**Hand-over after the visit: walking plush chihuahua with lit leash**

The customer makes plush animals and has its own cutting, sewing and moulding lines. It wants a toy chihuahua that a child from three years walks on a leash. The mechanism must arrive at the sewing line complete, so that it can be run and tested before the skin goes on. Volume is 100,000 a year. This is a cheap product, and cost matters at every piece.

What it must do
- Walk, wag its tail and nod while a key on a bone-shaped controller is held, and stop when the key is let go.
- Walk with or without barking, and bark on demand.
- Walk at 40 mm/s or more on smooth indoor floors.
- The leash joins dog and controller, is at least 600 mm long and lights up along its length.

Size, mass and supply
- About 200 mm tall to the ear tips with the head up.
- At most 360 g with everything, cells included.
- Controller no larger than 105 × 65 × 32 mm, for a small hand.
- Two AA cells (LR6, up to 14.5 × 50.5 mm), 3 V. The drive may take 1.5 W in walking. One set lasts 3 hours of play.

What children do to it
- Hold a leg or the head while it runs: nothing may break.
- Pull the nose, or the leash at either end, with 90 N.
- Press down on the nose with 50 N, and push the head or a paw sideways with 30 N.
- Drop it from 850 mm.
- Poke at it: fingers must not reach moving parts, and filling must not get into them.

It has to pass EN 71-1 and EN 62115. The cells may be reached only with a tool. Nobody will repair the inside, so changing cells is the only service.

**Design reasoning**

**What the dog has to carry**

The whole toy may weigh 360 g, and I plan for about 290 g. Without leash and controller some 2.3 N stands on the paws. A crank that lifts all of it by a throw of 3.5 mm needs 2.3 × 3.5 = 8 mN m. Scuffing paws, head and tail come on top, and I estimate a peak of 21 mN m. Normal walking is easy. The child's hands set the sizes: 50 N on the nose, 30 N on a paw, 90 N on the leash, and a leg held fast while the motor runs.

**Where the cells go**

A controller at the size limit would take the two AA cells, and the dog would be 46 g lighter. But the leash would then carry the motor's current. Wire thin enough for a soft leash has about 0.03 mm² of copper, so 1.4 m out and back is 0.8 ohm. At 0.45 A that costs 0.36 V of the 3 V, and far more near stall.

The cells go into the belly, where they also balance the head. Their middle lies 46 mm behind the front crank. A head of about 60 g, with speaker, muzzle and ears toward the front, has its centre of mass an estimated 35 mm ahead of it. That is about 2.1 g·m each, before the motor is counted.

Side by side, the cells are 29 mm wide. With 1.6 mm of room and two 1.5 mm walls this makes the gearbox 33.6 mm wide, and everything else stacks outward from there. At the crank pins, leg, side bar and screw head end 27.4 mm from the middle, inside a torso 67 mm wide.

**One motor for everything**

A second motor for head and tail would let the dog nod while standing, at the price of another motor, driver and gear train. For a cheap toy I accept that legs, head and tail always move together.

A 130-size can motor gives an estimated 0.8 mN m at 8,000 rpm. I want about 1.6 steps a second at each leg, so the train is 8:24 into a crown gear, then 9:29, 9:29 and 12:32, together 83:1. At 60% efficiency the crank gets 0.8 × 83 × 0.6 = 40 mN m at 96 rpm. A worm would save a stage, but at 40% efficiency it leaves 27 mN m against a peak of 21, which is too little for tired cells.

The teeth are module 0.5. Nylon runs against acetal at every mesh. The crown gear is pushed away from the motor pinion, so its end play on that side is only 0.05 mm.

**When a child holds a leg**

A resettable fuse is too slow to save teeth, so the train needs a clutch. At the crank it would have to hold 70 mN m. One shaft earlier 30 is enough, and a small spring can do that. The wheel sits on six face ridges with 45° flanks at a mean radius of 3.1 mm. The spring presses with about 4 N, rising to about 5.5 N as the wheel lifts 0.6 mm. With friction of 0.3, 5.5 × 3.1 × 1.9 = 32 mN m. I estimate the motor's stall at 85 to 106 mN m at the crank, so the clutch should go first. On tired cells the margin is thin, for 32 × 32 / 12 = 85 before the last mesh's loss. If it doesn't slip there, the spring must be made softer, for which the walking peak of 21 leaves room.

At dead centre no clutch helps, and the links must be strong enough themselves:
- **Head rod.** 50 N at the nose's seat, 72 mm ahead of the neck pivot, pushes the rod at 21.4 mm with 168 N; at the nose's very tip it would be 186 N. The bare strip, 5.6 × 2.4 mm, would buckle at about 56 N. A rib on each face brings it to π² × 2,800 × 33 / 56² = 290 N.
- **Side bar.** 30 N at a rear paw gives 30 × 38 / 16.5 = 69 N. With its rib the bar buckles at about 125 N.

**Making it walk**

Each leg is one nylon moulding without a knee. A front leg rides on its crank pin, and its slot slides over a post 16.5 mm above the crank. The leg swings 12° each way, and its paw runs round an oval 24 mm long and 7 mm high.

The rear legs could have a crankshaft of their own, but gears to it would have to cross the battery bay. A side bar from the front crank pin to the top of the rear leg does the job outside the box. The rear paw then moves 16 mm and doesn't lift by itself.

The two strokes give 2 × 24 × 1.6 = 77 mm/s and 2 × 16 × 1.6 = 51 mm/s. The real pace will lie between them, with some scuffing. Rocker soles reach 36 to 38 mm out from the middle and lie 2 to 3 mm ahead of their legs, under the head's weight.

The steel crankshaft has two flats that face opposite ways, so the crank discs fit only half a turn apart. A nod gear with an eccentric of 2.5 mm rocks the head 6 to 7° each way. The left rear leg goes on up into a fork, which swings the tail lever. The tail itself is a coil spring in wadding, so a hand bends it without loading the fork much.

**Keeping fibre and fingers out**

The gearbox closes round the gears. Body shells cover the links, and the neck is shut by cloth. The skin's head is joined to the hollow skull by a liner glued to a flange, so skin and skull nod together. A tuck in the throat gives the slack.

The battery door has two tongues at the rear and a captive M2 screw at the front. In a fall from 850 mm, 46 g of cells stopped over 3.5 mm push on it with 0.046 × 9.81 × 0.85 / 0.0035 = 110 N. Three ribs stiffen its 2 mm plate.

**The leash**

A soft PVC tube, 6.5 mm outside and 4.5 mm inside, holds seven small LEDs, the wires and a 1 mm aramid cord. The cord is tied round a column at each end and takes the pull. The wires have slack and stay unloaded. In the controller, two hearts and a middle key press silicone domes.

The middle key has to bark without walking, but beside the plus the leash has only two wires for three keys. So each heart closes one of them, and the middle key's pill lies over three pads and closes both. The sound chip on the main board runs the motor while one wire alone is closed. While both are, it barks and leaves the motor off. It waits 30 ms before it acts, since the two never close at quite the same moment. Both hearts held together read as the middle key, so the dog then stands and barks. The three pads and this logic aren't in the model yet; there, every key runs the motor.

**Processes and assembly**

At 100,000 a year the plastic pieces are injection moulded. The gearbox, shells and skull are halves that open across the dog without slides. The battery contacts are stamped, and the crankshaft is cold headed. Most plush panels are stretched over formers and trimmed, and the flat cloth pieces are die cut.

Pins, gears, battery box, motor, board and leash go into the right gearbox half, and the left half closes over them. Cells, motor, leash and speaker have keyed plugs, reached through a hatch in the top. Head core, legs, bars and shells follow. Now the unit can be run. Then come paw wadding, liner, skin and filling.

**Check against the brief**

- Wag, nod, stop on release: met. Walking: the linkage gives the steps, the gait is to be tested. No nodding or wagging while standing.
- Barking or quiet: met. Bark on demand: open, until the key board has the middle key's three pads and the sound chip the logic that leaves the motor off.
- 40 mm/s: 51 to 77 by stroke. To be tested on slippery floors, as is standing with the overhanging head.
- Height: met, about 200 mm with the head up and 190 with it down.
- Mass: estimated at 290 g, or 320 g if cloth and mouldings come out heavy. Met either way, to be weighed.
- Controller: met, 91 × 54 × 27 mm.
- Leash: met, about 700 mm, with seven lights between 14% and 87% of its length.
- 1.5 W: 3 V × 0.45 A = 1.35 W, to be tested.
- 3 hours: 1.5 to 1.8 Ah at 0.5 A gives 3 to 3.6 hours, to be tested with barking.
- Held leg or head: the clutch slips at about 70 mN m at the crank. To be tested, since friction sets it.
- 90 N on the nose: 8 MPa in its stem. The cloth round it, which nose and washer grip only in part, is to be tested.
- 90 N on the leash: the cord's knots should hold about 350 N, to be tested.
- 50 N on the nose: met in the rod by calculation. The nod gear's pin has bosses 3 and 10 mm from the rod, so 186 N bends it with 186 × 3 × 10 / 13 = 430 N mm, or about 550 MPa. The model's pin is an unhardened one and may yield at that, so it must be changed for a hardened one. Its bosses and the skull are to be tested.
- 30 N sideways: estimated at 32 MPa in a leg's eye and 25 MPa at the neck trunnions, to be tested.
- Drop, finger access, filling in the mechanism and both standards: to be tested. The cells need a screwdriver: met.
- Test before the skin: met. Service: cells only, as asked.
- Cost: not costed. The many sewn panels are where I expect most of the labour.

design.py (build123d, millimetres) builds the pieces and their assembly, and ends with product, the parts list, where each made piece names the folder of its shop programs. Its other words: bodies: what moves as one, the first standing still; joins: how the copies of a body hold; joints: a tree, each at 0 in the pose drawn; stops: copies that meet at the end of a range; loops: pins that close a linkage; couples: gears, screws, belts and cables; followers: pushed along until they touch; springs: their two ends; cables: drawn only; order: each copy with the way it comes from, and how far; show: about six seconds of the product at work; along: threaded on before the wire is fixed; pushed: stays until it is moved on; slings: cloth or cord fast to two bodies; yearly: how many are made in a year; spec: the ratings, loads, sizes and flows of such a product; drives: what moves each axis; balances: it walks, flies, swims or balances. Part 1 of 3:

FILE: design.py
import math
from functools import cache

from build123d import *

# The dog faces -y, and its left side is +x.

# ---------------------------------------------------------------- plush
PLUSH = 1  # thickness of the short-pile cloth; the pile itself is left off
BELLY_Z = 30
PANEL_SEAM_Y = -12  # chest panel and rump panel meet behind the shoulders
BIB_SEAM_Y = -50
CHEST_TOP_Z = 77
TAIL_ROOT_Z, TAIL_TIP_Z = 95, 124
NECK_TILT = 38
NECK = Plane((0, -35, 99), x_dir=(1, 0, 0), z_dir=Vector(0, 0, 1).rotate(Axis.X, NECK_TILT))
HEAD_CENTRE = Vector(0, -52, 124)
HEAD_SEAM = 12  # the seam over the crown lies this far behind the middle of the neck
SEAM_R, SEAM_DEPTH = 1.4, 0.7  # the crease that a seam or dart draws into the pile
CROWN_SEAM = [(0, -80, 160), (0, -72, 164), (0, -60, 167), (0, -46, 166), (0, -34, 162), (0, -24, 154)]
DARTS = [[(23, -70, 160), (21, -75, 158.5), (19, -80, 156), (17, -85, 151)], [(36, -77, 118), (40, -71, 119), (43, -60, 119.5), (43.5, -46, 118)]]
LEG_SEAM_Z, SOLE_SEAM_Z, WADDING_Z = (8, 56), 4, (2.8, 20)

# Rows of a sculpted form: height, centre across, centre along, half width, half length, fullness (2 is an ellipse).
# A row without a size closes the form.
TORSO = [(22, 0, 9, 29, 52, 4.5), (32, 0, 9, 32.5, 55, 4.5), (46, 0, 7.5, 33.5, 58, 4), (60, 0, 6.5, 33.5, 60, 3.6), (73, 0, 6, 32, 60, 3.4),
         (84, 0, 6, 26, 54, 3), (91, 0, 7, 14, 40, 2.5), (93, 0, 7, 0, 0, 2.2)]
FLANK_FOLDS = [((35, 0, 25), (35, 16, 25), 4, 9), ((35, -5, 34), (35, -6, 60), 1.5, 3.5),
               ((35, 10, 38), (33, 17, 66), 1.5, 3.5)]  # from, to, depth, width
FRONT_LEG = [(0, 27.5, -28.5, 0, 0, 3), (0.3, 27.5, -28.5, 10.5, 4.5, 3), (1.8, 27.5, -28.5, 13.5, 10.5, 2.8), (5, 27.5, -28, 15, 14.5, 2.5),
             (10, 27.5, -27.5, 15, 15.5, 2.2), (16, 26, -26, 12.5, 14.5, 2.2), (22, 25, -25.5, 11.5, 14, 2.3), (29, 24, -25.5, 13, 14.5, 2.3),
             (38, 23, -27, 14, 16.5, 2.3), (50, 22, -28, 14.5, 17, 2.2), (60, 19, -28, 13, 15, 2), (68, 15, -28, 9, 10, 2), (72, 13, -28, 0, 0, 2)]
REAR_LEG = [(0, 29, 42, 0, 0, 3), (0.3, 29, 42, 11, 5.5, 3), (1.8, 29.5, 43, 14, 13, 3), (5, 30, 45.5, 15.5, 19.5, 3), (10, 30, 48, 15.5, 22, 2.7),
            (16, 30, 51.5, 14, 20, 2.3), (22, 29, 52, 13.5, 18, 2.3), (29, 29, 51.5, 13, 17.5, 2.3), (38, 27, 47.5, 15, 20, 2.3),
            (50, 24.5, 43.5, 16, 21.5, 2.3), (62, 21, 41, 15, 20, 2.2), (74, 16, 40, 12, 15, 2), (80, 13, 40, 0, 0, 2)]
FRONT_FOLDS = [((31, -38, 31), (37, -20, 21), 1.8, 2.6), ((27, -39, 17), (38, -29, 14), 1.2, 2.4), ((35, -36, 48), (37, -27, 34), 1.4, 3)]
REAR_FOLDS = [((40, 38, 37), (42, 56, 21), 2, 3), ((36, 35, 19), (42, 52, 14), 1.2, 2.6), ((40, 40, 54), (41, 55, 38), 1.4, 3)]
FRONT_STRIDE, REAR_STRIDE = 7.5, -3  # how far the left paws stand behind their middle place; the right ones stand opposite
BELLY = [(9, -45), (16, -42), (11, -33), (10.5, -22), (16, -12), (23, -9.5), (30, -9), (28, 1), (28, 15), (31, 31), (23, 33), (17, 38),
         (17, -8.2), (8.4, -8.2), (8.4, -17)]  # the left half of the belly panel
TAIL = [(80, 0, 47, 12.5, 10, 2), (90, -0.5, 47, 11.5, 9, 2), (104, -3.5, 49, 9.5, 8.5, 2), (120, -6.5, 51, 9, 8.5, 2), (131, -9, 50.5, 8, 8, 2),
        (138, -11, 47, 5.5, 5.5, 2), (141, -12, 46, 0, 0, 2)]
HEAD = [(78, 0, -56, 0, 0, 2), (81, 0, -56, 19, 20, 2.1), (90, 0, -55, 33, 33, 2.2), (104, 0, -53, 42, 40, 2.2), (122, 0, -52, 44.5, 43, 2.2),
        (140, 0, -52, 42.5, 41, 2.3), (155, 0, -53, 34, 33, 2.3), (165, 0, -54, 18, 18, 2.2), (167, 0, -54, 0, 0, 2)]
# The neck, square to NECK: from the body up to the rim of the head, under the cape
NECK_ROWS = [(-24, 0, -10.6, 31.6, 32, 2.25), (-17, 0, -12, 28.8, 26.8, 2.3), (-10, 0, -9.2, 25.2, 24.7, 2.8), (-5, 0, -5, 27.3, 28.4, 2.4),
             (0, 0, -0.6, 33.4, 33, 2), (3, 0, 0.5, 36, 35.5, 2)]
THROAT_TUCK = [((0, -33.5, -4.8), (9, -32, -4.8), 5.5, 3.2)]  # 5 mm of slack for the nod
NAPE_DEPTH, THROAT_DEPTH, THROAT_SEAM, LEASH_GAP = 21, 11, -20, (-8.4, -4)
MUZZLE_SEAT = Plane((0, -89, 105), x_dir=(1, 0, 0), z_dir=Vector(0, -1, 0).rotate(Axis.X, 14))
MUZZLE = [(-3, 0, -1.5, 22, 18, 2.1), (5, 0, -0.5, 21, 17.5, 2.1), (13, 0, 3, 18.5, 16, 2.1), (20, 0, 8, 13.5, 12, 2), (23.5, 0, 11, 7, 7, 2),
          (24.5, 0, 12, 0, 0, 2)]
NOSE_AT, NOSE_SEAT, NOSE_STEM = (0, 12.5), 22.5, 4.5  # on the muzzle
NOSE_SIZE, NOSE_WASHER, NOSE_STAKE = (17, 14, 8), (11, 2.4), (6.6, 1.2)  # washer and staked head: across, high
EYE_SEAT = Plane((22.5, -87.5, 127.5), x_dir=Vector(1, 0, 0).rotate(Axis.Z, 32), z_dir=Vector(0, -1, 0).rotate(Axis.X, -4).rotate(Axis.Z, 32))
CHEEK_SEAT = Plane((31, -79, 107.5), x_dir=Vector(1, 0, 0).rotate(Axis.Z, 48), z_dir=Vector(0, -1, 0).rotate(Axis.X, 14).rotate(Axis.Z, 48))
STITCH = 0.5  # thickness of a layer of satin stitch
EYE_D, CHEEK_SIZE = 23, (17, 12)
LASHES = [(58, 18), (44, 21), (29, 20.5), (15, 16.5)]  # angle, reach from the eye's centre
EAR = Plane((0, -59.5, 154), x_dir=(1, 0, 0), z_dir=Vector(0, 0, 1).rotate(Axis.X, 42))  # the seam between lining and back is its XZ plane
EAR_ROWS = [(-19, 45, 0, 0, 0, 2), (-16, 45.2, 0.5, 3.4, 4, 2.2), (-9, 45.2, 1, 6.2, 6.4, 2.4), (0, 43.8, 1.5, 10.2, 8, 2.5), (8, 40.7, 2, 15, 9, 2.4),
            (15, 37.5, 2, 18.5, 9, 2.4), (23, 39, 1.5, 17, 8, 2.5), (34, 42, 0.5, 13, 6.5, 2.5), (46, 43, 0, 8.5, 5, 2.3), (52, 43, 0, 4.8, 3.8, 2),
            (54.5, 43, 0, 0, 0, 2)]
EAR_HOLLOW = [((38, -7, 7), (42, -10, 30), 4.2, 7)]
# The left half of the cape from the throat to the nape: a point of the collar, and the point of the hem below it.
CAPE = [(0, -63.5, 77, 0, -61.5, 54), (17, -59, 80.5, 17, -60, 50), (30, -48.5, 89, 38, -48.5, 52), (34.5, -34, 100.5, 47, -30, 62),
        (30, -22, 109.5, 45, -8, 77), (17, -10, 111, 29, 17, 89.5), (0, -4, 102, 0, 27, 92.2)]
CAPE_HALF = 1.7
BOW_AT = (0, -67, 73)
RIBBON = (8, 0.4)

# ---------------------------------------------------------------- mouldings
WALL, DRAFT, RIB = 1.5, 1, 1.2
PILOT, CLEAR, WELL, BOSS, COLUMN = 1.8, 2.5, 5, 5, 7.4  # for 2.3 tapping screws: holes, the well for the head, posts
SEAT = 3  # a screw's head sits this far from the joint
SPIGOT = 1.2  # the boss enters the column opposite by this much
PLAY = 0.2  # of links on their posts
DOWEL = 6.5  # and by this much where it guides the halves together, before the gear pins reach their holes
GAP = 0.3  # between links
LEAD_IN = 0.5

# ---------------------------------------------------------------- gear train; places are (y, z)
MODULE, PRESSURE, BACKLASH, SHIFT = 0.5, 20, 0.05, 0.35
MOTOR_TEETH, CROWN_TEETH, PINION_TEETH, WHEEL_TEETH, CLUTCH_TEETH, OUTPUT_TEETH = 8, 24, 9, 29, 12, 32  # 83 to 1
PIN_D, PIN_LENGTH, PIN_GRIP, PIN_SEAT, GEAR_BORE = 2, 28, 0.03, 4, 2.1  # the seat has no draft
PIN_BOSS, SLIM_BOSS = 4.6, 4  # the slim one stands beside the crown gear's rim
SHAFT_D, SHAFT_LENGTH, KNURL_LENGTH, KNURL_GRIP = 3.5, 32, 21.6, 0.06  # the diamond knurl stands 0.1 a side over SHAFT_D
SHAFT_COLLAR, TIP_D, TIP_FLAT, TIP_GRIP = (5.4, 2.6), 3.2, 1, 0.04  # collar: across, long; the flat lies so far from the axis
MOTOR_D, MOTOR_FLATS, MOTOR_LENGTH, MOTOR_SHAFT = 20, 15, 25, 9.5  # the 130 can
CLUTCH_SLEEVE, CLUTCH_END, CLUTCH_RIDGES, CLUTCH_SPRING = 4.4, 4, 6, (0.6, 6.2, 6)  # spring: wire, outside, fitted length
CLUTCH_STAKE = (5.2, 0.7)  # the head that keeps the ring on: across, high


def toward(start, distance, angle):
    return start[0] + distance * math.cos(math.radians(angle)), start[1] + distance * math.sin(math.radians(angle))


def bearing(start, end):
    return math.degrees(math.atan2(end[1] - start[1], end[0] - start[0]))


CRANK_AT = (-26, 42)
CLUTCH_AT = toward(CRANK_AT, MODULE * (OUTPUT_TEETH + CLUTCH_TEETH) / 2, 35)
SECOND_AT = toward(CLUTCH_AT, MODULE * (WHEEL_TEETH + PINION_TEETH) / 2, 90)
CROWN_AT = toward(SECOND_AT, MODULE * (WHEEL_TEETH + PINION_TEETH) / 2, 13)
NOD_AT = toward(CRANK_AT, MODULE * OUTPUT_TEETH, 112)
MOTOR_Y, MOTOR_Z = CROWN_AT[0] + 14, CROWN_AT[1]  # the can's front face
# Where each gear begins and ends across the box.
CROWN_X, SECOND_X, CLUTCH_X, NOD_X, OUTPUT_X = (-6, 9.6), (-2, 9.6), (-10, 9.6), (-3, 9.6), (SHAFT_COLLAR[1] / 2, 6)
END_PLAY = (0.05, 0.4)  # right and left; the larger clears the gate marks
SECOND_WHEEL_X, CLUTCH_WHEEL_X, OUTPUT_WHEEL_X, NOD_WHEEL_X = (6.6, 8.6), (-1, 1), (3.2, 6), (3.3, 5.9)
SECOND_PINION_X, SECOND_COLLAR = (-1.2, 2), 3.5
CROWN_BACK, CLUTCH_SEAT = -4.4, CLUTCH_WHEEL_X[0] - CLUTCH_SPRING[2]
CROWN_TOOTH_X, CROWN_FACE = (-2.8, -1.8), 1.2  # root and tip; the teeth's length along the radius
CROWN_TOOTH = (0.9, 0.3), (1.4, 0.2)  # thickness at root and tip: of the inner end, of the outer end

# ---------------------------------------------------------------- gearbox
BOX_HALF, NECK_HALF = 16.8, 8
BOX_INSIDE = BOX_HALF - WALL
BOX_OUTLINE = [(-37, BELLY_Z), (58.5, BELLY_Z), (58.5, 54), (49, 54), (45, 58.5), (35, 58.5), (35, 79.5), (-35, 79.5), (-44, 65), (-44, 45)]
NECK_OUTLINE = [(-33, 75), (-11, 75), (-21, 98), (-21, 115), (-38, 120.5), (-47.5, 120.5), (-47.5, 109), (-33, 87)]
BELLY_HATCH, TOP_HATCH = (-17, 57), (-7.2, 33.5, 13)  # from, to; the one for the plugs also has its half width
BAY_Y, BAY_TOP, BAY_ROOF, BAY_HALF = (-7.5, 48), 45.2, 47, BOX_INSIDE - 0.15  # for two IEC LR6 cells, 14.5 x 50.5 at most
CELL_X, CELL_Y, CELL_Z, CELL_D, CELL_LENGTH = 7.4, sum(BAY_Y) / 2, 37.5, 14.3, 50.3
CONTACT_T, CONTACT_WIDTH, CONTACT_Z, CONTACT_STRAP = 0.4, 12, (31.6, 45.1), 2.4
CONTACT_TAG, DIMPLE = (3, 4), (2.6, 0.7)  # tag: wide, long where it lies on the roof; dimple: across its top, high
CONTACT_SLOT, CONTACT_LIP, CELL_STOP = 0.6, (1.3, 1.2), 3.5  # lip: reach over the plate, thickness; the stop's face from the wall
CELL_STOP_T = 1.4  # at the roof; the draft thins it toward the door
CELL_SPRING = (0.4, 5, BAY_Y[1] - BAY_Y[0] - CELL_LENGTH - 2 * CONTACT_T - DIMPLE[1])  # well inside the LR6's minus flat of 7
DOOR_T, DOOR_TONGUE_X, DOOR_SLIDE = 2, (7.7, 13.7), 3
NUT_Y, NUT_Z = -12.3, BELLY_Z + 2
SWITCH_Y, SWITCH_SIZE, SWITCH_TRAVEL = 52.5, (12, 5.6, 5.5), 3
BOX_SCREWS, NECK_SCREW, SHELL_SCREWS = [(-32.2, 75.4), (42.6, 54.2)], (-36.8, 105.5), [(-4, 66), (22, 66)]
SHELL_POST_X, SHELL_WALL, SHELL_INSET, SHELL_FOOT_Z = 23, 1.3, 1.2, 38
BOARD_SIZE, BOARD_Y, BOARD_Z, BOARD_T = (30, 40), 13, 70.5, 1.2
BOARD_NOTCH = (7, 3)  # in its rear edge, for the leads of cells and motor
# JST top-entry sockets: series, pins, pitch, depth, height, height with the plug in; the middle of the pins on the board, and its turn there
SOCKETS = {"Battery": ("XH", 2, 2.5, 5.8, 7, 9.8, (8.3, 16), 180), "Motor": ("PH", 2, 2, 4.5, 6, 8, (-8, 16.5), 180),
           "Leash": ("ZH", 4, 1.5, 3.5, 4.5, 5.6, (0, -17), 0), "Speaker": ("ZH", 2, 1.5, 3.5, 4.5, 5.6, (-8, -17), 0)}
CORE_PITCH = 3.6  # of the pads for the leash's wires on the key board

# ---------------------------------------------------------------- legs and links
THROW, LEG_ARM = 3.5, 16.5  # the legs swing 12 degrees each way
POST_D, JOURNAL_D, DISC_D, TRUNNION_D = 6, 8, 14, 4.4
DISC_T, LEG_T, BAR_T = 1.8, 5.5, 2.2
EYE_OUTSIDE, SHANK_DEPTH, SHANK_WALL = 14, 7, 1.8  # 30 N sideways at the paw gives 32 MPa at the eye
LEG_SCREW_LENGTH = 6
DISC_X = BOX_HALF + GAP - DISC_T  # the discs lie sunk in the gearbox's sides
JOURNAL_X = 8  # where their bearings end
LEG_X = DISC_X + DISC_T + GAP
SHANK_X = LEG_X + 2
BAR_X = LEG_X + LEG_T + GAP
PIN_END_X = BAR_X + BAR_T + GAP
GUIDE_AT = (CRANK_AT[0], CRANK_AT[1] + LEG_ARM)
HIP_AT = (43, 39)
BAR_LEAD = 10  # the rear leg's arm leans forward, square to the side bar
BAR_RIB = (1.8, 1.8)  # width and height
BAR_LENGTH = math.dist(CRANK_AT, toward(HIP_AT, LEG_ARM, 90 + BAR_LEAD))
SOLE_R = 12
FRONT_SOLE, REAR_SOLE = (3, 36), (2, 38)  # how far each rocker lies ahead of its leg, under the head's weight, and how far out it reaches
NOD_THROW, ECCENTRIC_D, ROD_T = 2.5, 10, 2.4  # the head nods 6.5 degrees each way
ROD_WIDTH, ROD_RIB = 5.6, (2, 1.6)  # a rib on each face: width and height
HEAD_PIVOT, HEAD_PIN, HEAD_SCREW = (-42, 115), (-61, 105), (-42, 146)
CORE_R, CORE_WALL, CORE_DEPTH, CORE_FLANGE = 35, 1.3, 22, (61, 1.6)  # flange: across, thick
SNOUT_D, SNOUT_REACH = 22, 8  # into the muzzle
HEAD_RIM = Plane(HEAD_CENTRE - NECK.z_dir * CORE_DEPTH, x_dir=NECK.x_dir, z_dir=NECK.z_dir)
SPEAKER_D, SPEAKER_Y = 28, -79.5  # the back of its frame
TAIL_AT, TAIL_TILT, TAIL_LEAN, TAIL_TURN = (45.4, 67), 35, 41, 15  # the axis leans forward, the stem back from the axis; turn as it stands
TAIL_ARM, TAIL_BALL, TAIL_JOURNAL, TAIL_STEM = 22.5, 3.4, 4, 3.5
TAIL_SPRING = (0.8, 5.8, 58)

# ---------------------------------------------------------------- leash and controller
LEASH_D, LEASH_BORE, LEASH_Z, COLLAR = 6.5, 4.5, 107.5, (9, 4.3)
LIGHTS, LED_LENGTH = [0.14, 0.25, 0.37, 0.53, 0.65, 0.76, 0.87], 5  # shares of the leash's length
PAD = Location((204, 101, 0), (0, 0, 77))  # the controller lies on the floor
LOBES = [(31, 12, 14), (30.5, -13, 15)]  # along, across, radius
WAIST, PAD_SEAM, PAD_TOP = 19, 9, 22
NECK_ANCHOR_Y, PAD_ANCHOR_Y = -26.9, 12.3  # where the leash ends
KEYS = [(-31, 11, 17), (31, 11, 17), (0, 3, 24)]  # along, across, width: two hearts and a half round
KEY_COLLAR, KEY_RING = 23, 27  # round each heart: the raised collar and the groove
KEY_TOP, KEY_TRAVEL = 27, 1.3
DOME, DOME_STROKE, DOME_PRELOAD = (8, 4.5), 1, 0.2  # the pill closes after 0.8 of the key's travel
THUMB_AT, THUMB_D, THUMB_BRIDGE = (15.5, -12), 20, (-15.5, -8)  # the bridge joins the two pads
PAD_SCREWS = [(-32, -14), (32, -14), (-17, 10), (17, 10)]
KEY_BOARD_Z, KEY_PADS = 11.5, (-16.2, -0.5)
KEY_BOARD = [(-37, 2), (-24, 2), (-20, -4), (20, -4), (24, 2), (37, 2), (37, 18), (27, 18), (23, 15), (7, 15), (7, 10), (-7, 10),
             (-7, 15), (-23, 15), (-27, 18), (-37, 18)]
LEASH_PATH = [(0, -2, 108.5), (7, 19, 116), (23, 35, 122), (37, 52, 119), (54, 70, 108), (76, 88, 88), (98, 105, 60), (115, 114, 35), (135, 111, 12),
              (159, 76, 3.8), (169, 39, 3.6), (164, 4, 3.6), (144, -21, 3.6), (116, -29, 3.8), (90, -19, 5), (74, 0, 8), (67, 25, 15), (74, 48, 22),
              (94, 67, 25), (118, 80, 25), (142, 93, 21), (164, 106, 13)]


def turned(count):
    return [2 * math.pi * k / count for k in range(count)]


def eased(rows, first=None, last=None):
    """The smooth curve through the rows, as a function of the share of its length; first and last are its slopes at the ends."""
    steps = [math.dist(a[:5], b[:5]) for a, b in zip(rows, rows[1:])]
    rates = [[(v - u) / h for u, v in zip(a, b)] for a, b, h in zip(rows, rows[1:], steps)]
    slopes = [first or rates[0], *rates[1:], last or rates[-1]]
    for _ in range(12):
        for k in range(1, len(steps)):
            h, g = steps[k - 1], steps[k]
            slopes[k] = [(3 * (g * p + h * q) - g * m - h * n) / (2 * (h + g))
                         for p, q, m, n in zip(rates[k - 1], rates[k], slopes[k - 1], slopes[k + 1])]

    def row(share):
        s, k = share * sum(steps), 0
        while k < len(steps) - 1 and s > steps[k]:
            s, k = s - steps[k], k + 1
        t, h = s / steps[k], steps[k]
        return [(1 + 2 * t) * (1 - t) ** 2 * a + t * (1 - t) ** 2 * h * p + t * t * (3 - 2 * t) * b + t * t * (t - 1) * h * q
                for a, b, p, q in zip(rows[k], rows[k + 1], slopes[k], slopes[k + 1])]

    return row


def hoop(ring, flat=False):
    """A closed curve through a ring of points; one that ends a form is laid flat."""
    if flat:
        middle = sum(ring, Vector()) / len(ring)
        normal = sum(((a - middle).cross(b - middle) for a, b in zip(ring, ring[1:] + ring[:1])), Vector()).normalized()
        ring = [p - normal * (p - middle).dot(normal) for p in ring]
    return Wire([Edge.make_spline(ring, periodic=True, parameters=list(range(len(ring) + 1)))])


def form(rows, inset=0, folds=(), shift=None, taper=0, levels=26, around=32):
    """The sculpted form through rows, or what lies inset inside it. Folds are pressed into both flanks; shift(z) moves a level along y;
    taper shortens it toward the flanks, as draft."""
    tips = [None if row[3] else [0, 0, 0, *(way * size / math.hypot(*near[3:5]) for size in near[3:5]), 0]
            for row, near, way in ((rows[0], rows[1], 1), (rows[-1], rows[-2], -1))]
    row = eased(rows, *tips)
    fine = [row(k / (levels - 1)) for k in range(levels)]
    for end, near in ((0, 1), (-1, -2)):
        if tips[end]:
            fine[end][3:5] = [0.25 * size for size in fine[near][3:5]]
    grid = []
    for z, x, y, a, b, n in fine:
        reach = [(t, (abs(math.cos(t)) ** n + abs(math.sin(t)) ** n) ** (-1 / n)) for t in turned(around)]
        unit, y = [(r * math.cos(t), r * math.sin(t)) for t, r in reach], y + (shift(z) if shift else 0)
        grid.append([Vector(x + a * u, y + b * v * (1 - taper * abs(u)), z) for u, v in unit])

    def normal(i, j):
        if i in (0, levels - 1) and tips[-bool(i)]:
            return Vector(0, 0, 1 if i else -1)
        return (grid[i][(j + 1) % around] - grid[i][j - 1]).cross(grid[min(i + 1, levels - 1)][j] - grid[max(i - 1, 0)][j]).normalized()

    def pressed(point):
        point, total = Vector(abs(point.X), point.Y, point.Z), 0
        for a, b, depth, width in folds:
            a, run = Vector(a), Vector(b) - Vector(a)
            total += depth * math.exp(-((point - a - run * min(max((point - a).dot(run) / run.dot(run), 0), 1)).length / width) ** 2)
        return total

    for depth in (pressed, lambda point: inset):
        grid = [[p - normal(i, j) * depth(p) for j, p in enumerate(ring)] for i, ring in enumerate(grid)]
    return Solid.make_loft([hoop(ring, i in (0, levels - 1)) for i, ring in enumerate(grid)])


def first_hit(solid, start, way):
    """Where a ray meets the solid, and the normal there; None if it misses."""
    start, way = Vector(start), Vector(way)
    return next((hit for hit in solid.find_intersection_points(Axis(start, way)) if (hit[0] - start).dot(way) > 0), None)


def crease(solid, rays, inset):
    """The rod that presses a seam into a form, along the points at which the rays leave it. It runs out at both ends."""
    spots = [first_hit(solid, *ray) for ray in rays]
    path = [p + n * (SEAM_R + (0.2 if k in (0, len(spots) - 1) else -SEAM_DEPTH)) for k, (p, n) in enumerate(spots)]
    ways = [path[min(k + 1, len(path) - 1)] - path[max(k - 1, 0)] for k in range(len(path))]
    return Solid.make_loft([Wire.make_circle(SEAM_R + inset, Plane(p, x_dir=way.cross(n).cross(way), z_dir=way))
                            for p, way, (_, n) in zip(path, ways, spots)])


def sided(shape, side):
    return shape if side > 0 else shape.mirror(Plane.YZ)


def slab(low, high):
    return Solid.make_box(*(Vector(high) - Vector(low)), Plane(low))


def stride(front, side):
    return side * (FRONT_STRIDE if front else REAR_STRIDE)


@cache
def plain_leg(front, side, inset):
    """Drawn on the left for both sides. The paw's underside is a rocker, like the sole inside it."""
    lean = lambda z: stride(front, side) * math.cos(min(z / BELLY_Z, 1) * math.pi / 2) ** 2
    return form(FRONT_LEG if front else REAR_LEG, inset, FRONT_FOLDS if front else REAR_FOLDS, lean, levels=44, around=32)


@cache
def leg_form(front, side, inset):
    """With the seam round its sole, and the one down a front leg."""
    plain, (_, x, y, *_), (low, high) = plain_leg(front, side, 0), (FRONT_LEG if front else REAR_LEG)[3], LEG_SEAM_Z
    seams = [[((x, y + stride(front, side), SOLE_SEAM_Z), toward((0, 0), 1, angle)) for angle in range(-210, 121, 15)]]
    if front:
        seams.append([((x - z / 8, y, z), (0, -1, 0)) for z in range(low, high + 1, 4)])
    with BuildPart() as leg:
        add(plain_leg(front, side, inset))
        for rays in seams:
            add(crease(plain, rays, inset), mode=Mode.SUBTRACT)
    return sided(leg.part, side)


@cache
def tail_form(inset):
    return form(TAIL, inset, levels=24, around=12)


@cache
def body_form(inset):
    """Torso, shoulders, haunches and the root of the tail as one form."""
    with BuildPart() as body:
        add(form(TORSO, inset, FLANK_FOLDS, levels=22, around=80))
        for side in (1, -1):
            for front in (True, False):
                add(leg_form(front, side, inset))
        add(tail_form(inset))
    return body.part


@cache
def plain_head(inset):
    return form(HEAD, inset)


@cache
def head_form(inset):
    """The head with its crown seam and darts, flat where the muzzle is sewn on and where the embroidery's backing stiffens it."""
    crown, *darts = (crease(plain_head(0), [(HEAD_CENTRE, Vector(p) - HEAD_CENTRE) for p in seam], inset) for seam in (CROWN_SEAM, *DARTS))
    with BuildPart() as head:
        add(plain_head(inset))
        add([crown, *darts, *(sided(dart, -1) for dart in darts)], mode=Mode.SUBTRACT)
        for seat in (MUZZLE_SEAT, EYE_SEAT, CHEEK_SEAT):
            flat = Solid.make_cylinder(32, 15, seat.offset(-inset))
            add([flat] if seat is MUZZLE_SEAT else [flat, sided(flat, -1)], mode=Mode.SUBTRACT)
    return head.part


def face_form(inset):
    """Under the muzzle the face lies over the skull's snout."""
    return head_form(inset) + MUZZLE_SEAT.location * snout(inset - PLUSH)


def snout(depth):
    """What lies that deep under the outer face of the skull's snout, on the muzzle's seat."""
    with BuildPart() as dome:
        add(peg((0, 0), SNOUT_D - 2 * depth, -16, SNOUT_REACH - depth, 2))
        fillet(dome.edges().sort_by(Axis.Z)[-1], 5 - depth)
    return dome.part


def panel(outer, inner, trim):
    """Cloth stretched over the inner form and trimmed."""
    with BuildPart() as cloth:
        add(outer & trim)
        add(inner, mode=Mode.SUBTRACT)
    return cloth.part


def make_bib():
    return panel(body_form(0), body_form(PLUSH), slab((-60, -80, BELLY_Z), (60, BIB_SEAM_Y, CHEST_TOP_Z)))


def make_chest_panel():
    return panel(body_form(0), body_form(PLUSH), slab((-60, BIB_SEAM_Y, BELLY_Z), (60, PANEL_SEAM_Y, CHEST_TOP_Z)))


def make_shoulder_panel(side):
    """Lies under the cape, beside the neck post."""
    return panel(body_form(0), body_form(PLUSH), sided(slab((NECK_HALF + 2, -46, CHEST_TOP_Z), (60, PANEL_SEAM_Y, TAIL_ROOT_Z)), side))


@cache
def neck_form(inset):
    return form(NECK_ROWS, inset, THROAT_TUCK, levels=30, around=32)


def make_throat_panel():
    """With the neck panels it keeps fingers from the head rod and the filling."""
    return panel(neck_form(0), neck_form(PLUSH), slab((-60, -60, -THROAT_DEPTH), (60, THROAT_SEAM, 0)))


def make_neck_panel(side):
    """The leash comes out between the two."""
    return panel(neck_form(0), neck_form(PLUSH), sided(slab((LEASH_D / 2 + 0.1, THROAT_SEAM, -NAPE_DEPTH), (60, 60, 0)), side))


def make_nape_strip(upper):
    """Shuts the nape above or below the leash."""
    low, high = (LEASH_GAP[1], 0) if upper else (-NAPE_DEPTH, LEASH_GAP[0])
    return panel(neck_form(0), neck_form(PLUSH), slab((-LEASH_D / 2 - 0.1, 0, low), (LEASH_D / 2 + 0.1, 60, high)))


def make_rump_panel():
    return panel(body_form(0), body_form(PLUSH), slab((-60, PANEL_SEAM_Y, BELLY_Z), (60, 90, TAIL_ROOT_Z)))


def make_leg_sleeve(front, side):
    return panel(leg_form(front, side, 0), leg_form(front, side, PLUSH), slab((-60, -80, -5), (60, 90, BELLY_Z)))


def make_paw_wadding(front, side):
    """A pad of bonded wadding, pushed over the foot and glued to it. It keeps the paw round and its cloth from under the sole."""
    (low, high), leg = WADDING_Z, leg_place(front, side) * (make_front_leg if front else make_rear_leg)(side)
    foot = (leg & slab((-60, -80, 0), (60, 90, 7))).bounding_box()
    with BuildPart() as wadding:
        add(sided(plain_leg(front, side, PLUSH), side) & slab((-60, -80, low), (60, 90, high)))
        add([leg, slab(foot.min, (foot.max.X, foot.max.Y, high))], mode=Mode.SUBTRACT)
    return wadding.part.solids().sort_by(SortBy.VOLUME)[-1]


def make_tail_sleeve():
    return panel(tail_form(0), tail_form(PLUSH), slab((-30, 20, TAIL_ROOT_Z), (30, 80, TAIL_TIP_Z)))


def make_tail_tip():
    return panel(tail_form(0), tail_form(PLUSH), slab((-30, 20, TAIL_TIP_Z), (30, 80, 160)))


def make_tail_filling():
    with BuildPart() as filling:
        add(tail_form(PLUSH) & slab((-30, 20, TAIL_ROOT_Z + 5), (30, 80, 160)))
        add(TAIL_PLACE * TAIL_STEM_PLANE.location * peg((0, 0), TAIL_SPRING[1], TAIL_STEM, TAIL_STEM + TAIL_SPRING[2]), mode=Mode.SUBTRACT)
    return filling.part


def make_face_panel():
    return panel(face_form(0), face_form(PLUSH), NECK * slab((-60, -80, 0), (60, HEAD_SEAM, 100)))


def make_head_back():
    return panel(head_form(0), head_form(PLUSH), NECK * slab((-60, HEAD_SEAM, 0), (60, 80, 100)))


@cache
def muzzle_form(inset):
    """Flat at the tip, where nose and washer clamp the cloth, and open there for the nose's stem."""
    with BuildPart() as muzzle:
        add(form(MUZZLE, inset, levels=16, around=20) & slab((-40, -40, -10), (40, 40, NOSE_SEAT - inset)))
        if inset:
            add(peg(NOSE_AT, NOSE_STEM + 0.2, NOSE_SEAT - 6, NOSE_SEAT + 3))
    return muzzle.part


def make_muzzle():
    return panel(muzzle_form(0), muzzle_form(PLUSH), slab((-40, -40, 0), (40, 40, 40)))


def make_muzzle_filling():
    with BuildPart() as filling:
        add(muzzle_form(PLUSH) & slab((-40, -40, 0), (40, 40, NOSE_SEAT - 7)))
        add(snout(-PLUSH), mode=Mode.SUBTRACT)
    return filling.part


def make_head_filling():
    with BuildPart() as filling:
        add(head_form(PLUSH))
        split(bisect_by=HEAD_RIM)
        add([ON_SIDE * skull(0), HEAD_RIM.location * peg((0, 0), CORE_FLANGE[0], 0, CORE_FLANGE[1])], mode=Mode.SUBTRACT)
    return filling.part


def make_head_liner():
    """Half a ring of cloth from the skull's flange to the skin. The two shut the fibre in, and make the skin nod with the skull."""
    middle = HEAD_RIM.offset(-0.8 * PLUSH)
    rays = [middle.x_dir * math.sin(t) + middle.y_dir * math.cos(t) for t in turned(36)[:19]]
    rim = [tuple(middle.to_local_coords(first_hit(head_form(PLUSH), middle.origin, ray)[0]))[:2] for ray in rays]
    with BuildPart() as liner:
        with BuildSketch():
            with BuildLine():
                Spline(rim)
                Line(rim[-1], rim[0])
            make_face()
            Circle(CORE_FLANGE[0] / 2 - 4, mode=Mode.SUBTRACT)
        extrude(amount=PLUSH, dir=(0, 0, 1))
    return liner.part


def stake_stock(head, stud, bore):
    """How much longer a hollow stud is moulded than it stands with its head formed."""
    across, high = head
    return high * (across ** 2 - stud ** 2) / (stud ** 2 - bore ** 2)


def make_nose(staked=True):
    """Its stem goes through cloth and washer, and is staked over hot."""
    width, height, depth = NOSE_SIZE
    rows = [(-2, 0, 0, width / 2, height / 2, 2.3), (3, 0, 0.2, width / 2 - 0.5, height / 2 - 0.4, 2.3), (depth - 1.3, 0, 0.6, 5.2, 4.2, 2.2),
            (depth, 0, 0.8, 0, 0, 2)]
    seat, bore = -PLUSH - NOSE_WASHER[1], NOSE_STEM - 2.3
    end = seat - NOSE_STAKE[1] - (0 if staked else stake_stock(NOSE_STAKE, NOSE_STEM, bore + 0.2))
    with BuildPart() as nose:
        add(form(rows, levels=12, around=16))
        add(form(rows, 2, levels=12, around=16), mode=Mode.SUBTRACT)
        split(bisect_by=Plane.XY)
        add(peg((0, 0), NOSE_STEM + 0.17, depth - 1.2, end, 0.5))
        if staked:
            add(peg((0, 0), NOSE_STAKE[0], seat, end))
        add(peg((0, 0), bore, depth - 2.5, end, -0.5), mode=Mode.SUBTRACT)
        with Locations((-3.6, -1, depth + 0.1), (3.6, -1, depth + 0.1)):
            Sphere(1.9, rotation=(90, 0, 0), mode=Mode.SUBTRACT)  # nostrils
        with Locations((0, -6.3, depth - 1.6)):
            Cylinder(0.8, 7, rotation=(128, 0, 0), mode=Mode.SUBTRACT)  # the groove below them
    return nose.part


def make_nose_washer():
    across, high = NOSE_WASHER
    with BuildPart() as washer:
        with BuildSketch(Plane.XZ):
            bore = NOSE_STEM / 2 + 0.1
            Polygon((bore, -high), (3.9, -high), (4.1, -WALL), (across / 2, -WALL), (across / 2, 0), (bore + 0.3, 0), (bore, -0.3), align=None)
        revolve(axis=Axis.Z)
    return washer.part


def make_eye():
    """A black patch with four lashes, through which the white shows as two dots and a heart."""
    with BuildPart() as eye:
        with BuildSketch():
            Circle(EYE_D / 2)
            for angle, reach in LASHES:
                root, waist = toward((0, 0), EYE_D / 2 - 2, angle - 3), toward((0, 0), (EYE_D / 2 + reach) / 2, angle - 3)
                tip = toward((0, 0), reach, angle)
                Polygon(*(toward(p, w, angle - 90) for p, w in ((root, 1.6), (waist, 1.1), (tip, 0.2))),
                        *(toward(p, w, angle + 90) for p, w in ((tip, 0.2), (waist, 1.1), (root, 1.6))), align=None)
            with Locations((5, 4.8)):
                Circle(2.6, mode=Mode.SUBTRACT)
            with Locations((-0.8, 2.6)):
                Circle(1.7, mode=Mode.SUBTRACT)
            with Locations((-2.8, -6)):
                add(heart(7), mode=Mode.SUBTRACT)
        extrude(amount=STITCH)
    return eye.part


def make_eye_white():
    with BuildPart() as white:
        Cylinder(EYE_D / 2 + 0.3, STITCH, align=(Align.CENTER, Align.CENTER, Align.MIN))
    return white.part


def make_cheek():
    with BuildPart() as cheek:
        with BuildSketch():
            Ellipse(CHEEK_SIZE[0] / 2, CHEEK_SIZE[1] / 2)
        extrude(amount=STITCH)
    return cheek.part


def make_belly_panel():
    """Closes the belly between the legs and round the battery door."""
    with BuildPart() as belly:
        with BuildSketch():
            Polygon(*BELLY, *((-x, y) for x, y in reversed(BELLY)), align=None)
        extrude(amount=PLUSH)
    return belly.part


def make_bow():
    """A tied satin bow: knot, two loops and two tails."""
    wide, thin = RIBBON
    with BuildPart() as bow:
        Box(5.5, 5, 7)
        fillet(bow.edges(), 1.8)
        with BuildSketch(Plane.XY.offset(-wide / 2 + 1)):
            with Locations(Location((7.5, 0.4), 4), Location((-7.5, 0.4), -4)):
                Ellipse(6, 2.4)
                Ellipse(6 - thin, 2.4 - thin, mode=Mode.SUBTRACT)
        extrude(amount=wide - 1)
        for stations in ([((0.8, -1, -2.5), (1, 0, 0.3), 3), ((6, -4, -14), (0.7, 0.7, 0.3), 6), ((10.5, -4.5, -28), (0.5, 0.9, 0.1), wide)],
                         [((-1, -1.6, -2.2), (-0.4, 0, 1), 2), ((-11, -4.5, -5), (-0.2, 0, 1), 5.5), ((-25, -5, -6), (-0.1, 0.2, 1), wide)]):
            run = Vector(stations[-1][0]) - Vector(stations[0][0])
            places = [Plane(at, x_dir=Vector(across).project_to_plane(Plane((0, 0, 0), z_dir=run)), z_dir=run) for at, across, _ in stations]
            loft([Face.make_rect(station[2], thin, place) for station, place in zip(stations, places)])
    return bow.part


@cache
def ear_form(side, inset):
    return sided(form(EAR_ROWS, inset, EAR_HOLLOW, levels=40, around=32), side)


def make_ear(side, lining):
    """One of the ear's two plies, which are sewn together all round: the white lining or the tan back."""
    return panel(ear_form(side, 0), ear_form(side, PLUSH), slab((-70, -20 if lining else 0, -40), (70, 0 if lining else 20, 70)))


def cape_form(inset):
    """Two layers of fleece that swell and wave a little, open at the throat, with round corners there. u runs round from the nape."""
    drape, half, sections = eased(CAPE, [0.6, 0, 0, 0.8, 0, 0], [-0.5, 0, 0, -0.9, 0, 0]), CAPE_HALF - inset, []
    for k in range(-22, 23):
        u = 176 * math.sin(k / 22 * 1.45)
        row = drape(1 - abs(u) / 180 * (1 - inset / 170))
        collar, hem = (Vector(math.copysign(x, u), y, z) for x, y, z in (row[:3], row[3:]))
        run = hem - collar
        out = (hem - Vector(0, -25, 55)).project_to_plane(Plane((0, 0, 0), z_dir=run)).normalized()
        long, wave = 1 - 0.7 * (1 - (1 - (abs(u) / 176) ** 12) ** 0.5), 1 + math.cos(math.radians(7 * u))
        spots = []
        for v in (0, long / 2, long):
            along = (run + out * (8 * (1 - 2 * v) + wave)).normalized()
            spots.append((collar + run * v + out * (8 * v * (1 - v) + wave * v), along,
                          out.project_to_plane(Plane((0, 0, 0), z_dir=along)).normalized()))
        outer, inner = ([p + n * (way * half) for p, _, n in spots] for way in (1, -1))
        arcs = [outer, (outer[2], spots[2][0] + spots[2][1] * half, inner[2]), inner[::-1], (inner[0], spots[0][0] - spots[0][1] * half, outer[0])]
        sections.append(Wire([Edge.make_spline(list(arc)) if i % 2 == 0 else Edge.make_three_point_arc(*arc) for i, arc in enumerate(arcs)]))
    return Solid.make_loft(sections)


def make_cape():
    """Open along the collar, through which it is turned and by which it is sewn into the neck seam."""
    return panel(cape_form(0), cape_form(PLUSH), NECK * slab((-80, -100, -100), (80, 100, 0)))


# Pieces that are moulded across the dog are drawn lying down: their x, y and z are the dog's y, z and x.
ON_SIDE = Plane.YZ.location


def peg(at, d, start, end, draft=0):
    """A round post or hole along z, d across at start and narrowing by the draft toward end."""
    plane, length = Plane((*at, start), x_dir=(1, 0, 0), z_dir=(0, 0, 1 if end > start else -1)), abs(end - start)
    if not draft:
        return Solid.make_cylinder(d / 2, length, plane)
    return Solid.make_cone(d / 2, d / 2 - length * math.tan(math.radians(draft)), length, plane)


def pilot(at, mouth, floor):
    """The cored hole in which a tapping screw cuts its thread."""
    return peg(at, PILOT + 0.05, mouth, floor, 0.5)


def drawn(shape, start, end, draft=DRAFT):
    """The flat shape drawn along z, full size at start and narrowing by the draft toward end."""
    solid = Solid.extrude(shape.face().moved(Pos(0, 0, start)), (0, 0, end - start))
    if not draft:
        return solid
    sides = [face for face in solid.faces() if abs(face.normal_at().Z) < 0.5]
    return solid.draft(sides, Plane((0, 0, start), z_dir=(0, 0, 1 if end > start else -1)), draft)


def outline(points, radius=0, inset=0):
    with BuildSketch() as sketch:
        Polygon(*points, align=None)
        if inset:
            offset(amount=-inset, kind=Kind.INTERSECTION)
        if radius:
            fillet(sketch.vertices(), radius)
    return sketch.sketch


def oblong(x0, y0, x1, y1):
    return outline([(x0, y0), (x1, y0), (x1, y1), (x0, y1)])


def flipped(part, side):
    """A lying piece for the left side as it is, or its mirror image for the right."""
    return part if side > 0 else part.mirror(Plane.XY)


def lead_in(d, mouth, way, at=(0, 0), size=0.3):
    """A chamfer at the mouth of a bore of d that runs the given way along z."""
    return peg(at, d + 2 * size, mouth, mouth + way * 2 * size, 45)


def funnel(x0, y0, x1, y1, mouth):
    """Chamfers at the mouth of a slot that runs up along z."""
    return drawn(oblong(x0 - LEAD_IN, y0 - LEAD_IN, x1 + LEAD_IN, y1 + LEAD_IN), mouth, mouth + LEAD_IN + 0.2, 45)


def screw_column(at, side, wall, clear=0, spigot=SPIGOT, room=0.25):
    """Where two halves are screwed together: the left one takes the head, the right one the thread.
    Gives what is added, what is cut from inside, and the well that is cut from outside.
    The columns seat on each other; where they stand clear for a link between them, the boss seats in its socket."""
    if side > 0:
        seat = clear + spigot + SEAT - SPIGOT
        holes = [peg(at, BOSS + room, 0, clear + spigot, 0.5), lead_in(BOSS + room, clear, 1, at, 0.4), peg(at, CLEAR, 0, seat)]
        return [peg(at, COLUMN, clear, wall, -0.5)], holes, peg(at, WELL, seat, wall + 8, -0.5)
    top, floor = -clear - spigot + (0 if clear else 0.1), 7 - clear - spigot
    posts = [peg(at, BOSS, top + 0.4, floor, -0.5), peg(at, BOSS, top + 0.4, top, 45), peg(at, COLUMN, clear, wall, -0.5)]
    return posts, [pilot(at, top, floor)], peg(at, WELL, floor + 1.2, wall + 8, -0.5)


# ---------------------------------------------------------------- gearbox
TAIL_AXIS = Plane((*TAIL_AT, 0), x_dir=(0, 0, 1), z_dir=(*toward((0, 0), 1, 90 + TAIL_TILT), 0))


def gearbox_columns(side):
    """The dowels have room, for they only bring the gear pins to their lead-ins; the pins set the halves."""
    return [*(screw_column(at, side, BOX_INSIDE, spigot=DOWEL, room=0.4) for at in BOX_SCREWS), screw_column(NECK_SCREW, side, NECK_HALF - WALL)]


def gearbox_wells(side):
    """What is cored from the outside."""
    *box, neck = (well for _, _, well in gearbox_columns(side))
    return [*box, *([neck] if side > 0 else []), peg(CRANK_AT, DISC_D + 0.8, DISC_X - GAP, BOX_HALF + 5, -DRAFT),
            peg(CRANK_AT, JOURNAL_D + PLAY, DISC_X, JOURNAL_X, 0.5)]


def along_rod(start, end, half):
    """A strip along the head rod's middle position, between two distances from the nod gear's pin."""
    return Pos(*NOD_AT) * Rot(0, 0, bearing(NOD_AT, HEAD_PIN)) * oblong(start, -half, end, half)

def make_gearbox(side):
    """One half of the gearbox, with the neck post and the tail's bearing. It is open below for the battery box,
    and above the board for the plugs."""
    with BuildPart() as half:
        add(drawn(outline(BOX_OUTLINE, 2.3), 0, BOX_HALF))
        add(drawn(outline(NECK_OUTLINE, 3), 0, NECK_HALF))
        add(TAIL_AXIS * peg((0, 0), 9.2, -3, -16))
        split(bisect_by=Plane.XY)
        add([drawn(outline(BOX_OUTLINE, 0.8, WALL), 0, BOX_INSIDE), drawn(outline(NECK_OUTLINE, 1.5, WALL), 0, NECK_HALF - WALL),
             drawn(oblong(BELLY_HATCH[0], BELLY_Z - 3, BELLY_HATCH[1], BELLY_Z + 4), 0, BOX_INSIDE),
             drawn(oblong(TOP_HATCH[0], 75, TOP_HATCH[1], 83), 0, TOP_HATCH[2])], mode=Mode.SUBTRACT)

        # The ledge under the battery box's roof, and the ribs that keep its nut and its switch down
        add(drawn(oblong(BAY_Y[0] + CELL_STOP + 0.5, BAY_TOP - 0.1 - WALL, BAY_Y[1] - CELL_STOP - 0.5, BAY_TOP - 0.1), BOX_INSIDE, BOX_INSIDE - 2.3, 8))
        add(drawn(oblong(NUT_Y - 3.2, NUT_Z + 1.85, NUT_Y + 2.8, NUT_Z + 1.85 + RIB), 0, BOX_INSIDE, -0.5))
        add(Plane((NUT_Y, NUT_Z, 0), x_dir=(0, 0, 1), z_dir=(0, 1, 0)) * peg((0, 0), 2.4, 0, 4), mode=Mode.SUBTRACT)
        over = BELLY_Z + WALL + SWITCH_SIZE[2] + 0.15
        add(drawn(oblong(SWITCH_Y - 2.4, over, BELLY_HATCH[1] + 0.5, over + RIB), 4.8, BOX_INSIDE, -0.5))

        # Motor cradle, with the slots for the board above it and the bulkhead that shuts the gears off from the plugs
        slot = BOARD_Z - 0.15, BOARD_Z + BOARD_T + 0.2
        for y in (MOTOR_Y - 0.1 - RIB, MOTOR_Y + 16):
            add([drawn(oblong(y, BAY_ROOF + 0.25, y + RIB, slot[0]), 0, BOX_INSIDE, -0.5),
                 drawn(oblong(y, slot[1], y + RIB, 78.5), TOP_HATCH[2] + 0.1, BOX_INSIDE, -0.5)])
            add([funnel(y - 1, slot[0], y + 2, slot[1], 0), funnel(y - 1, slot[0] + 1, y + 2, slot[1] + 0.1, TOP_HATCH[2] + 0.1),
                 funnel(y - 1, BAY_TOP, y + 2, BAY_ROOF + 0.25, 0)], mode=Mode.SUBTRACT)
        add(drawn(oblong(TOP_HATCH[0] - 0.15 - RIB, BOARD_Z - 1, TOP_HATCH[0] - 0.15, 78.5), 0, BOX_INSIDE, -0.5))
        motor = Plane((MOTOR_Y, MOTOR_Z, 0), x_dir=(0, 0, 1), z_dir=(1, 0, 0))
        add([motor * peg((0, 0), 6.1, -2, 0), motor * drawn(motor_section(0.15), 0, MOTOR_LENGTH, 0),
             funnel(MOTOR_Y - 0.1, MOTOR_Z - MOTOR_FLATS / 2, MOTOR_Y + 20, MOTOR_Z + MOTOR_FLATS / 2, 0)], mode=Mode.SUBTRACT)

        # A rib under the roof leads the neck post's load into the side
        add(drawn(oblong(-13 - RIB, 72.5, -13, 78.5), NECK_HALF - WALL + 0.3, BOX_INSIDE, -0.5))

        # Bosses for the gear pins, which are pressed into the right half and find a lead-in in the left, and for the crank's journal
        for at, span in ((CROWN_AT, CROWN_X), (SECOND_AT, SECOND_X), (CLUTCH_AT, CLUTCH_X), (NOD_AT, NOD_X)):
            face = abs(span[side > 0]) + END_PLAY[side > 0]
            add(peg(at, SLIM_BOSS if at is SECOND_AT and side < 0 else PIN_BOSS, face, BOX_INSIDE, -5 if at is NOD_AT else -0.5))
            if at is NOD_AT:  # a hand on the head loads this pin along the rod
                add(drawn(along_rod(1.5, 15.7, RIB / 2), face + 0.6, BOX_INSIDE, -0.5))
            end, seat = PIN_LENGTH / 2, PIN_LENGTH / 2 - PIN_SEAT
            if side > 0:
                add(peg(at, PIN_D + 0.08, end + 0.3, face, -0.5), mode=Mode.SUBTRACT)
            else:
                add(peg(at, PIN_D - PIN_GRIP, seat, end), mode=Mode.SUBTRACT)
                if face < seat:
                    add(peg(at, PIN_D - PIN_GRIP, seat, face, -0.5), mode=Mode.SUBTRACT)
            add(lead_in(PIN_D + 0.15, face, 1, at, LEAD_IN if side > 0 else 0.3), mode=Mode.SUBTRACT)
        sunk = DISC_X - GAP - WALL
        add([peg(CRANK_AT, DISC_D + 0.8 + 2 * WALL, sunk, BOX_INSIDE, -20), peg(CRANK_AT, JOURNAL_D + 3, JOURNAL_X, sunk, -DRAFT)])
        add(peg(HEAD_PIVOT, TRUNNION_D + PLAY, 5, NECK_HALF), mode=Mode.SUBTRACT)

        # Posts for the legs and the body shell
        for at in (GUIDE_AT, HIP_AT):
            add([peg(at, POST_D + 3, BOX_HALF, LEG_X - GAP, DRAFT), peg(at, POST_D, LEG_X - GAP, BAR_X, 0.5)])
            add(pilot(at, BAR_X, BAR_X - LEG_SCREW_LENGTH - 0.7), mode=Mode.SUBTRACT)
        for at in SHELL_SCREWS:
            add(peg(at, BOSS, SHELL_POST_X, BOX_HALF, -0.5))
            add(pilot(at, SHELL_POST_X, BOX_HALF - 0.6), mode=Mode.SUBTRACT)

        # Screw columns
        for posts, holes, _ in gearbox_columns(side):
            add(posts)
            add(holes, mode=Mode.SUBTRACT)
        add(gearbox_wells(side), mode=Mode.SUBTRACT)

        # Tail bearing, the slot for the head rod and its ribs, the leash's anchor and the notch for its wires
        add([TAIL_AXIS * peg((0, 0), TAIL_JOURNAL + PLAY, -2, -13.6), TAIL_AXIS * peg((0, 0), TAIL_JOURNAL + 2.3, -6.8, -8.7)], mode=Mode.SUBTRACT)
        for wide, high in ((ROD_WIDTH, ROD_T / 2), (ROD_RIB[0], ROD_T / 2 + ROD_RIB[1])):
            add(drawn(along_rod(8, 25, wide / 2 + NOD_THROW), 0, high + 0.4, 3), mode=Mode.SUBTRACT)
        back = NECK_ANCHOR_Y - 0.1
        add(drawn(oblong(back - RIB, LEASH_Z - 6, back, LEASH_Z + 8.5), 2.5, NECK_HALF - WALL, -0.5))
        add(drawn(oblong(back - RIB, LEASH_Z - 6.4, back + COLLAR[1] + 1, LEASH_Z - 5.2), 0, NECK_HALF - WALL, -0.5))
        add(Plane((back, LEASH_Z, 0), x_dir=(0, 0, 1), z_dir=(1, 0, 0)) * peg((0, 0), LEASH_D + 0.1, 0, 10), mode=Mode.SUBTRACT)
        add(drawn(oblong(-11.5, 76.5, TOP_HATCH[0] + 1, 81), 0, 1.8, 3), mode=Mode.SUBTRACT)
    return flipped(half.part, side)


def door_eyes():
    """The room for the door's two tongues, cored from above through the battery box's rear flange."""
    (inner, outer), mouth = DOOR_TONGUE_X, BAY_Y[1] + WALL + 0.15
    return [sided(drawn(oblong(inner - 0.3, mouth, outer + 0.3, mouth + DOOR_SLIDE + 0.8), BELLY_Z + WALL, BELLY_Z - DOOR_T - 0.1, 3), side)
            for side in (1, -1)]


def washer_room():
    return peg((0, NUT_Y), 5, BELLY_Z, BELLY_Z + 0.7)


def make_battery_box():
    """Takes the contacts, the switch and the door's nut, and is wired before it goes into the gearbox, whose sides close it.
    Each plate has a slot of its own. The lips keep a cell's flat end off a plus contact; two ribs stop a cell before its spring is solid."""
    (front, rear), (reach, lip), floor = BAY_Y, CONTACT_LIP, BELLY_Z + WALL
    wall, half = front - CELL_Y, CONTACT_WIDTH / 2 + 0.15
    with BuildSketch() as end:
        add(oblong(-20, wall + CONTACT_SLOT + lip, 20, 0))
        for x in (CELL_X, -CELL_X):
            add([oblong(x - half, wall, x + half, wall + CONTACT_SLOT), oblong(x - half + reach, wall, x + half - reach, 0)])
        for x in (CELL_X - half + reach - CELL_STOP_T, CELL_X + half - reach):
            add(oblong(x, wall + CONTACT_SLOT + lip, x + CELL_STOP_T, wall + CELL_STOP), mode=Mode.SUBTRACT)
    with BuildSketch() as bay:
        with Locations(Location((0, CELL_Y), 0), Location((0, CELL_Y), 180)):
            add(end.sketch)
    long, wide, _ = SWITCH_SIZE
    with BuildPart() as box:
        add(drawn(oblong(-BAY_HALF, front - WALL - 0.1, BAY_HALF, rear + WALL + 0.1), BELLY_Z, BAY_ROOF, 0.5))
        add([drawn(oblong(-BAY_HALF, y0, BAY_HALF, y1), BELLY_Z, floor, 0.5)
             for y0, y1 in ((BELLY_HATCH[0] + 0.35, front - 1), (rear + 1, BELLY_HATCH[1] - 0.35))])
        add([peg((0, NUT_Y), COLUMN, BELLY_Z, NUT_Z + 1.7, DRAFT),
             drawn(oblong(-long / 2 - 0.1 - RIB, rear + 1, long / 2 + 0.1 + RIB, SWITCH_Y + wide / 2 + 0.1 + RIB), floor, floor + 3, 0.5)])
        add([sided(drawn(oblong(DOOR_TONGUE_X[0] - 1.4, rear + 2, BAY_HALF, rear + 2 + DOOR_SLIDE + 1.7), BELLY_Z, BELLY_Z - DOOR_T - 0.1 - WALL), side)
             for side in (1, -1)])
        add([drawn(bay.sketch, BAY_TOP, BELLY_Z - 0.1, -0.5), *door_eyes()], mode=Mode.SUBTRACT)

        # Room for the bridge's strap, and slots for the tags
        add(drawn(oblong(-4, front - 0.1, 4, front + CELL_STOP + 1), CONTACT_Z[0] + CONTACT_STRAP + 0.2, BELLY_Z - 0.1, -0.5), mode=Mode.SUBTRACT)
        add([slab((x - CONTACT_TAG[0] / 2 - 0.2, y, BAY_TOP), (x + CONTACT_TAG[0] / 2 + 0.2, y + 1, BAY_ROOF))
             for x in (CELL_X, -CELL_X) for y in (front, rear - 1)], mode=Mode.SUBTRACT)

        # The seat of an ISO 4032 M2 nut, with the room for the washer that keeps the screw; the switch's seat and the slot for its knob
        add([drawn(Pos(0, NUT_Y) * hexagon(3.96), NUT_Z, NUT_Z + 2, 0), lead_in(4, NUT_Z + 1.7, -1, (0, NUT_Y), LEAD_IN),
             peg((0, NUT_Y), 2.3, BELLY_Z, NUT_Z), washer_room()], mode=Mode.SUBTRACT)
        add([drawn(oblong(-long / 2 - 0.1, SWITCH_Y - wide / 2 - 0.1, long / 2 + 0.1, SWITCH_Y + wide / 2 + 0.1), floor, floor + 3, -0.5),
             slab((-1.9 - SWITCH_TRAVEL / 2, SWITCH_Y - 1.8, BELLY_Z), (1.9 + SWITCH_TRAVEL / 2, SWITCH_Y + 1.8, floor))], mode=Mode.SUBTRACT)
    return box.part


def make_battery_door():
    """Two tongues slide into the battery box at the rear, and a captive screw holds the front. Three ribs stiffen it and bed the cells;
    110 N from the cells in a fall gives 30 MPa at most."""
    (front, rear), (inner, outer) = BAY_Y, DOOR_TONGUE_X
    edge, tip = rear + WALL + 0.2, rear + 2 + DOOR_SLIDE
    left = [(8, NUT_Y - 4), (8, front - 0.3), (16.5, front - 0.3), (16.5, edge), (outer, edge), (outer, tip), (inner, tip), (inner, edge)]
    with BuildPart() as door:
        with BuildSketch():
            add(outline([*left, *((-x, y) for x, y in reversed(left))], 1))
            with Locations((0, NUT_Y)):
                Circle(1.15, mode=Mode.SUBTRACT)
        extrude(amount=-DOOR_T)
        chamfer(door.edges().group_by(Axis.Y)[-1].filter_by(Axis.X).group_by(Axis.Z)[0], LEAD_IN)
        for x, high in ((-14.3, 3), (0, 4), (14.3, 3)):
            add(drawn(oblong(x - RIB / 2, front + CELL_STOP + DOOR_SLIDE + 0.7, x + RIB / 2, rear - CELL_STOP - 0.3), 0, high))
    return door.part


def contact_places(bridge):
    return (-CELL_X, CELL_X) if bridge else (0,)


def contact_outline(bridge, tag):
    """A plate for each cell, with a tag that stands so high over it; a strap joins the two of the bridge."""
    half, neck, top = CONTACT_WIDTH / 2, CONTACT_TAG[0] / 2, CONTACT_Z[1] - CONTACT_Z[0]
    plate = [(half, 0), (half, top), (neck, top), (neck, top + tag), (-neck, top + tag), (-neck, top), (-half, top), (-half, 0)]
    if not bridge:
        return plate
    right = [(CELL_X + x, y) for x, y in (*plate[:-1], (-half, CONTACT_STRAP))]
    return [*right, *((-x, y) for x, y in reversed(right))]


def tag_lengths():
    """Of a tag: straight through the roof, round its bend, and on the roof."""
    return BAY_ROOF - CONTACT_Z[1] - CONTACT_T, math.pi / 2 * 1.5 * CONTACT_T, CONTACT_TAG[1] - 2 * CONTACT_T


def make_contact(bridge, bent=True):
    """A dimple on each cell's axis meets the pip or centres the spring. The tag goes through the roof and is bent over it.
    It lies flat; y is up in the dog."""
    (across, high), (straight, _, flat) = DIMPLE, tag_lengths()
    with BuildPart() as tag:
        with BuildSketch(Plane.YZ):
            with BuildLine():
                start = CONTACT_Z[1] - CONTACT_Z[0] + straight
                outer, inner = (CenterArc((start, 2 * CONTACT_T), r, -90, 90) for r in (2 * CONTACT_T, CONTACT_T))
                Line(outer @ 0, inner @ 0)
                Polyline(outer @ 1, outer @ 1 + (0, flat), inner @ 1 + (0, flat), inner @ 1)
            make_face()
        extrude(amount=CONTACT_TAG[0] / 2, both=True)
    with BuildPart() as contact:
        extrude(outline(contact_outline(bridge, straight if bent else sum(tag_lengths()))), CONTACT_T, dir=(0, 0, 1))
        for x in contact_places(bridge):
            at = x, CELL_Z - CONTACT_Z[0]
            add(peg(at, across + 2 * high, CONTACT_T, CONTACT_T + high, 45))
            add(peg(at, across + 2 * high, 0, high, 45), mode=Mode.SUBTRACT)
            if bent:
                add(Pos(x, 0) * tag.part)
    return contact.part


@cache
def shell_form(inset):
    return Plane.YZ.to_local_coords(form(TORSO, inset, [((35, 0, 25), (35, 12, 60), 2.2, 14)], taper=0.016, levels=20, around=40))


def shell_trims():
    """The body shell is open at the belly and the throat."""
    throat = Vector(NECK.origin.Y, NECK.origin.Z) - Vector(NECK.z_dir.Y, NECK.z_dir.Z) * 8
    neck = [toward(tuple(throat), -40, NECK_TILT), toward(tuple(throat), 25, NECK_TILT), (-60, 120)]
    return [drawn(oblong(-70, 0, 90, SHELL_FOOT_Z), -1, 45, -3), drawn(outline(neck), -1, 45, -3)]


def shell_notches():
    """For the neck post and the tail."""
    return [drawn(oblong(-60, 78, -13, 110), -1, NECK_HALF + 1.5, 3), drawn(outline([(41, 74), (52, 74), (52, 100), (41, 100)], 3), -1, 10, 3)]


def shell_wells():
    return [peg(at, WELL, SHELL_POST_X - SPIGOT + SEAT, 45, -0.5) for at in SHELL_SCREWS]
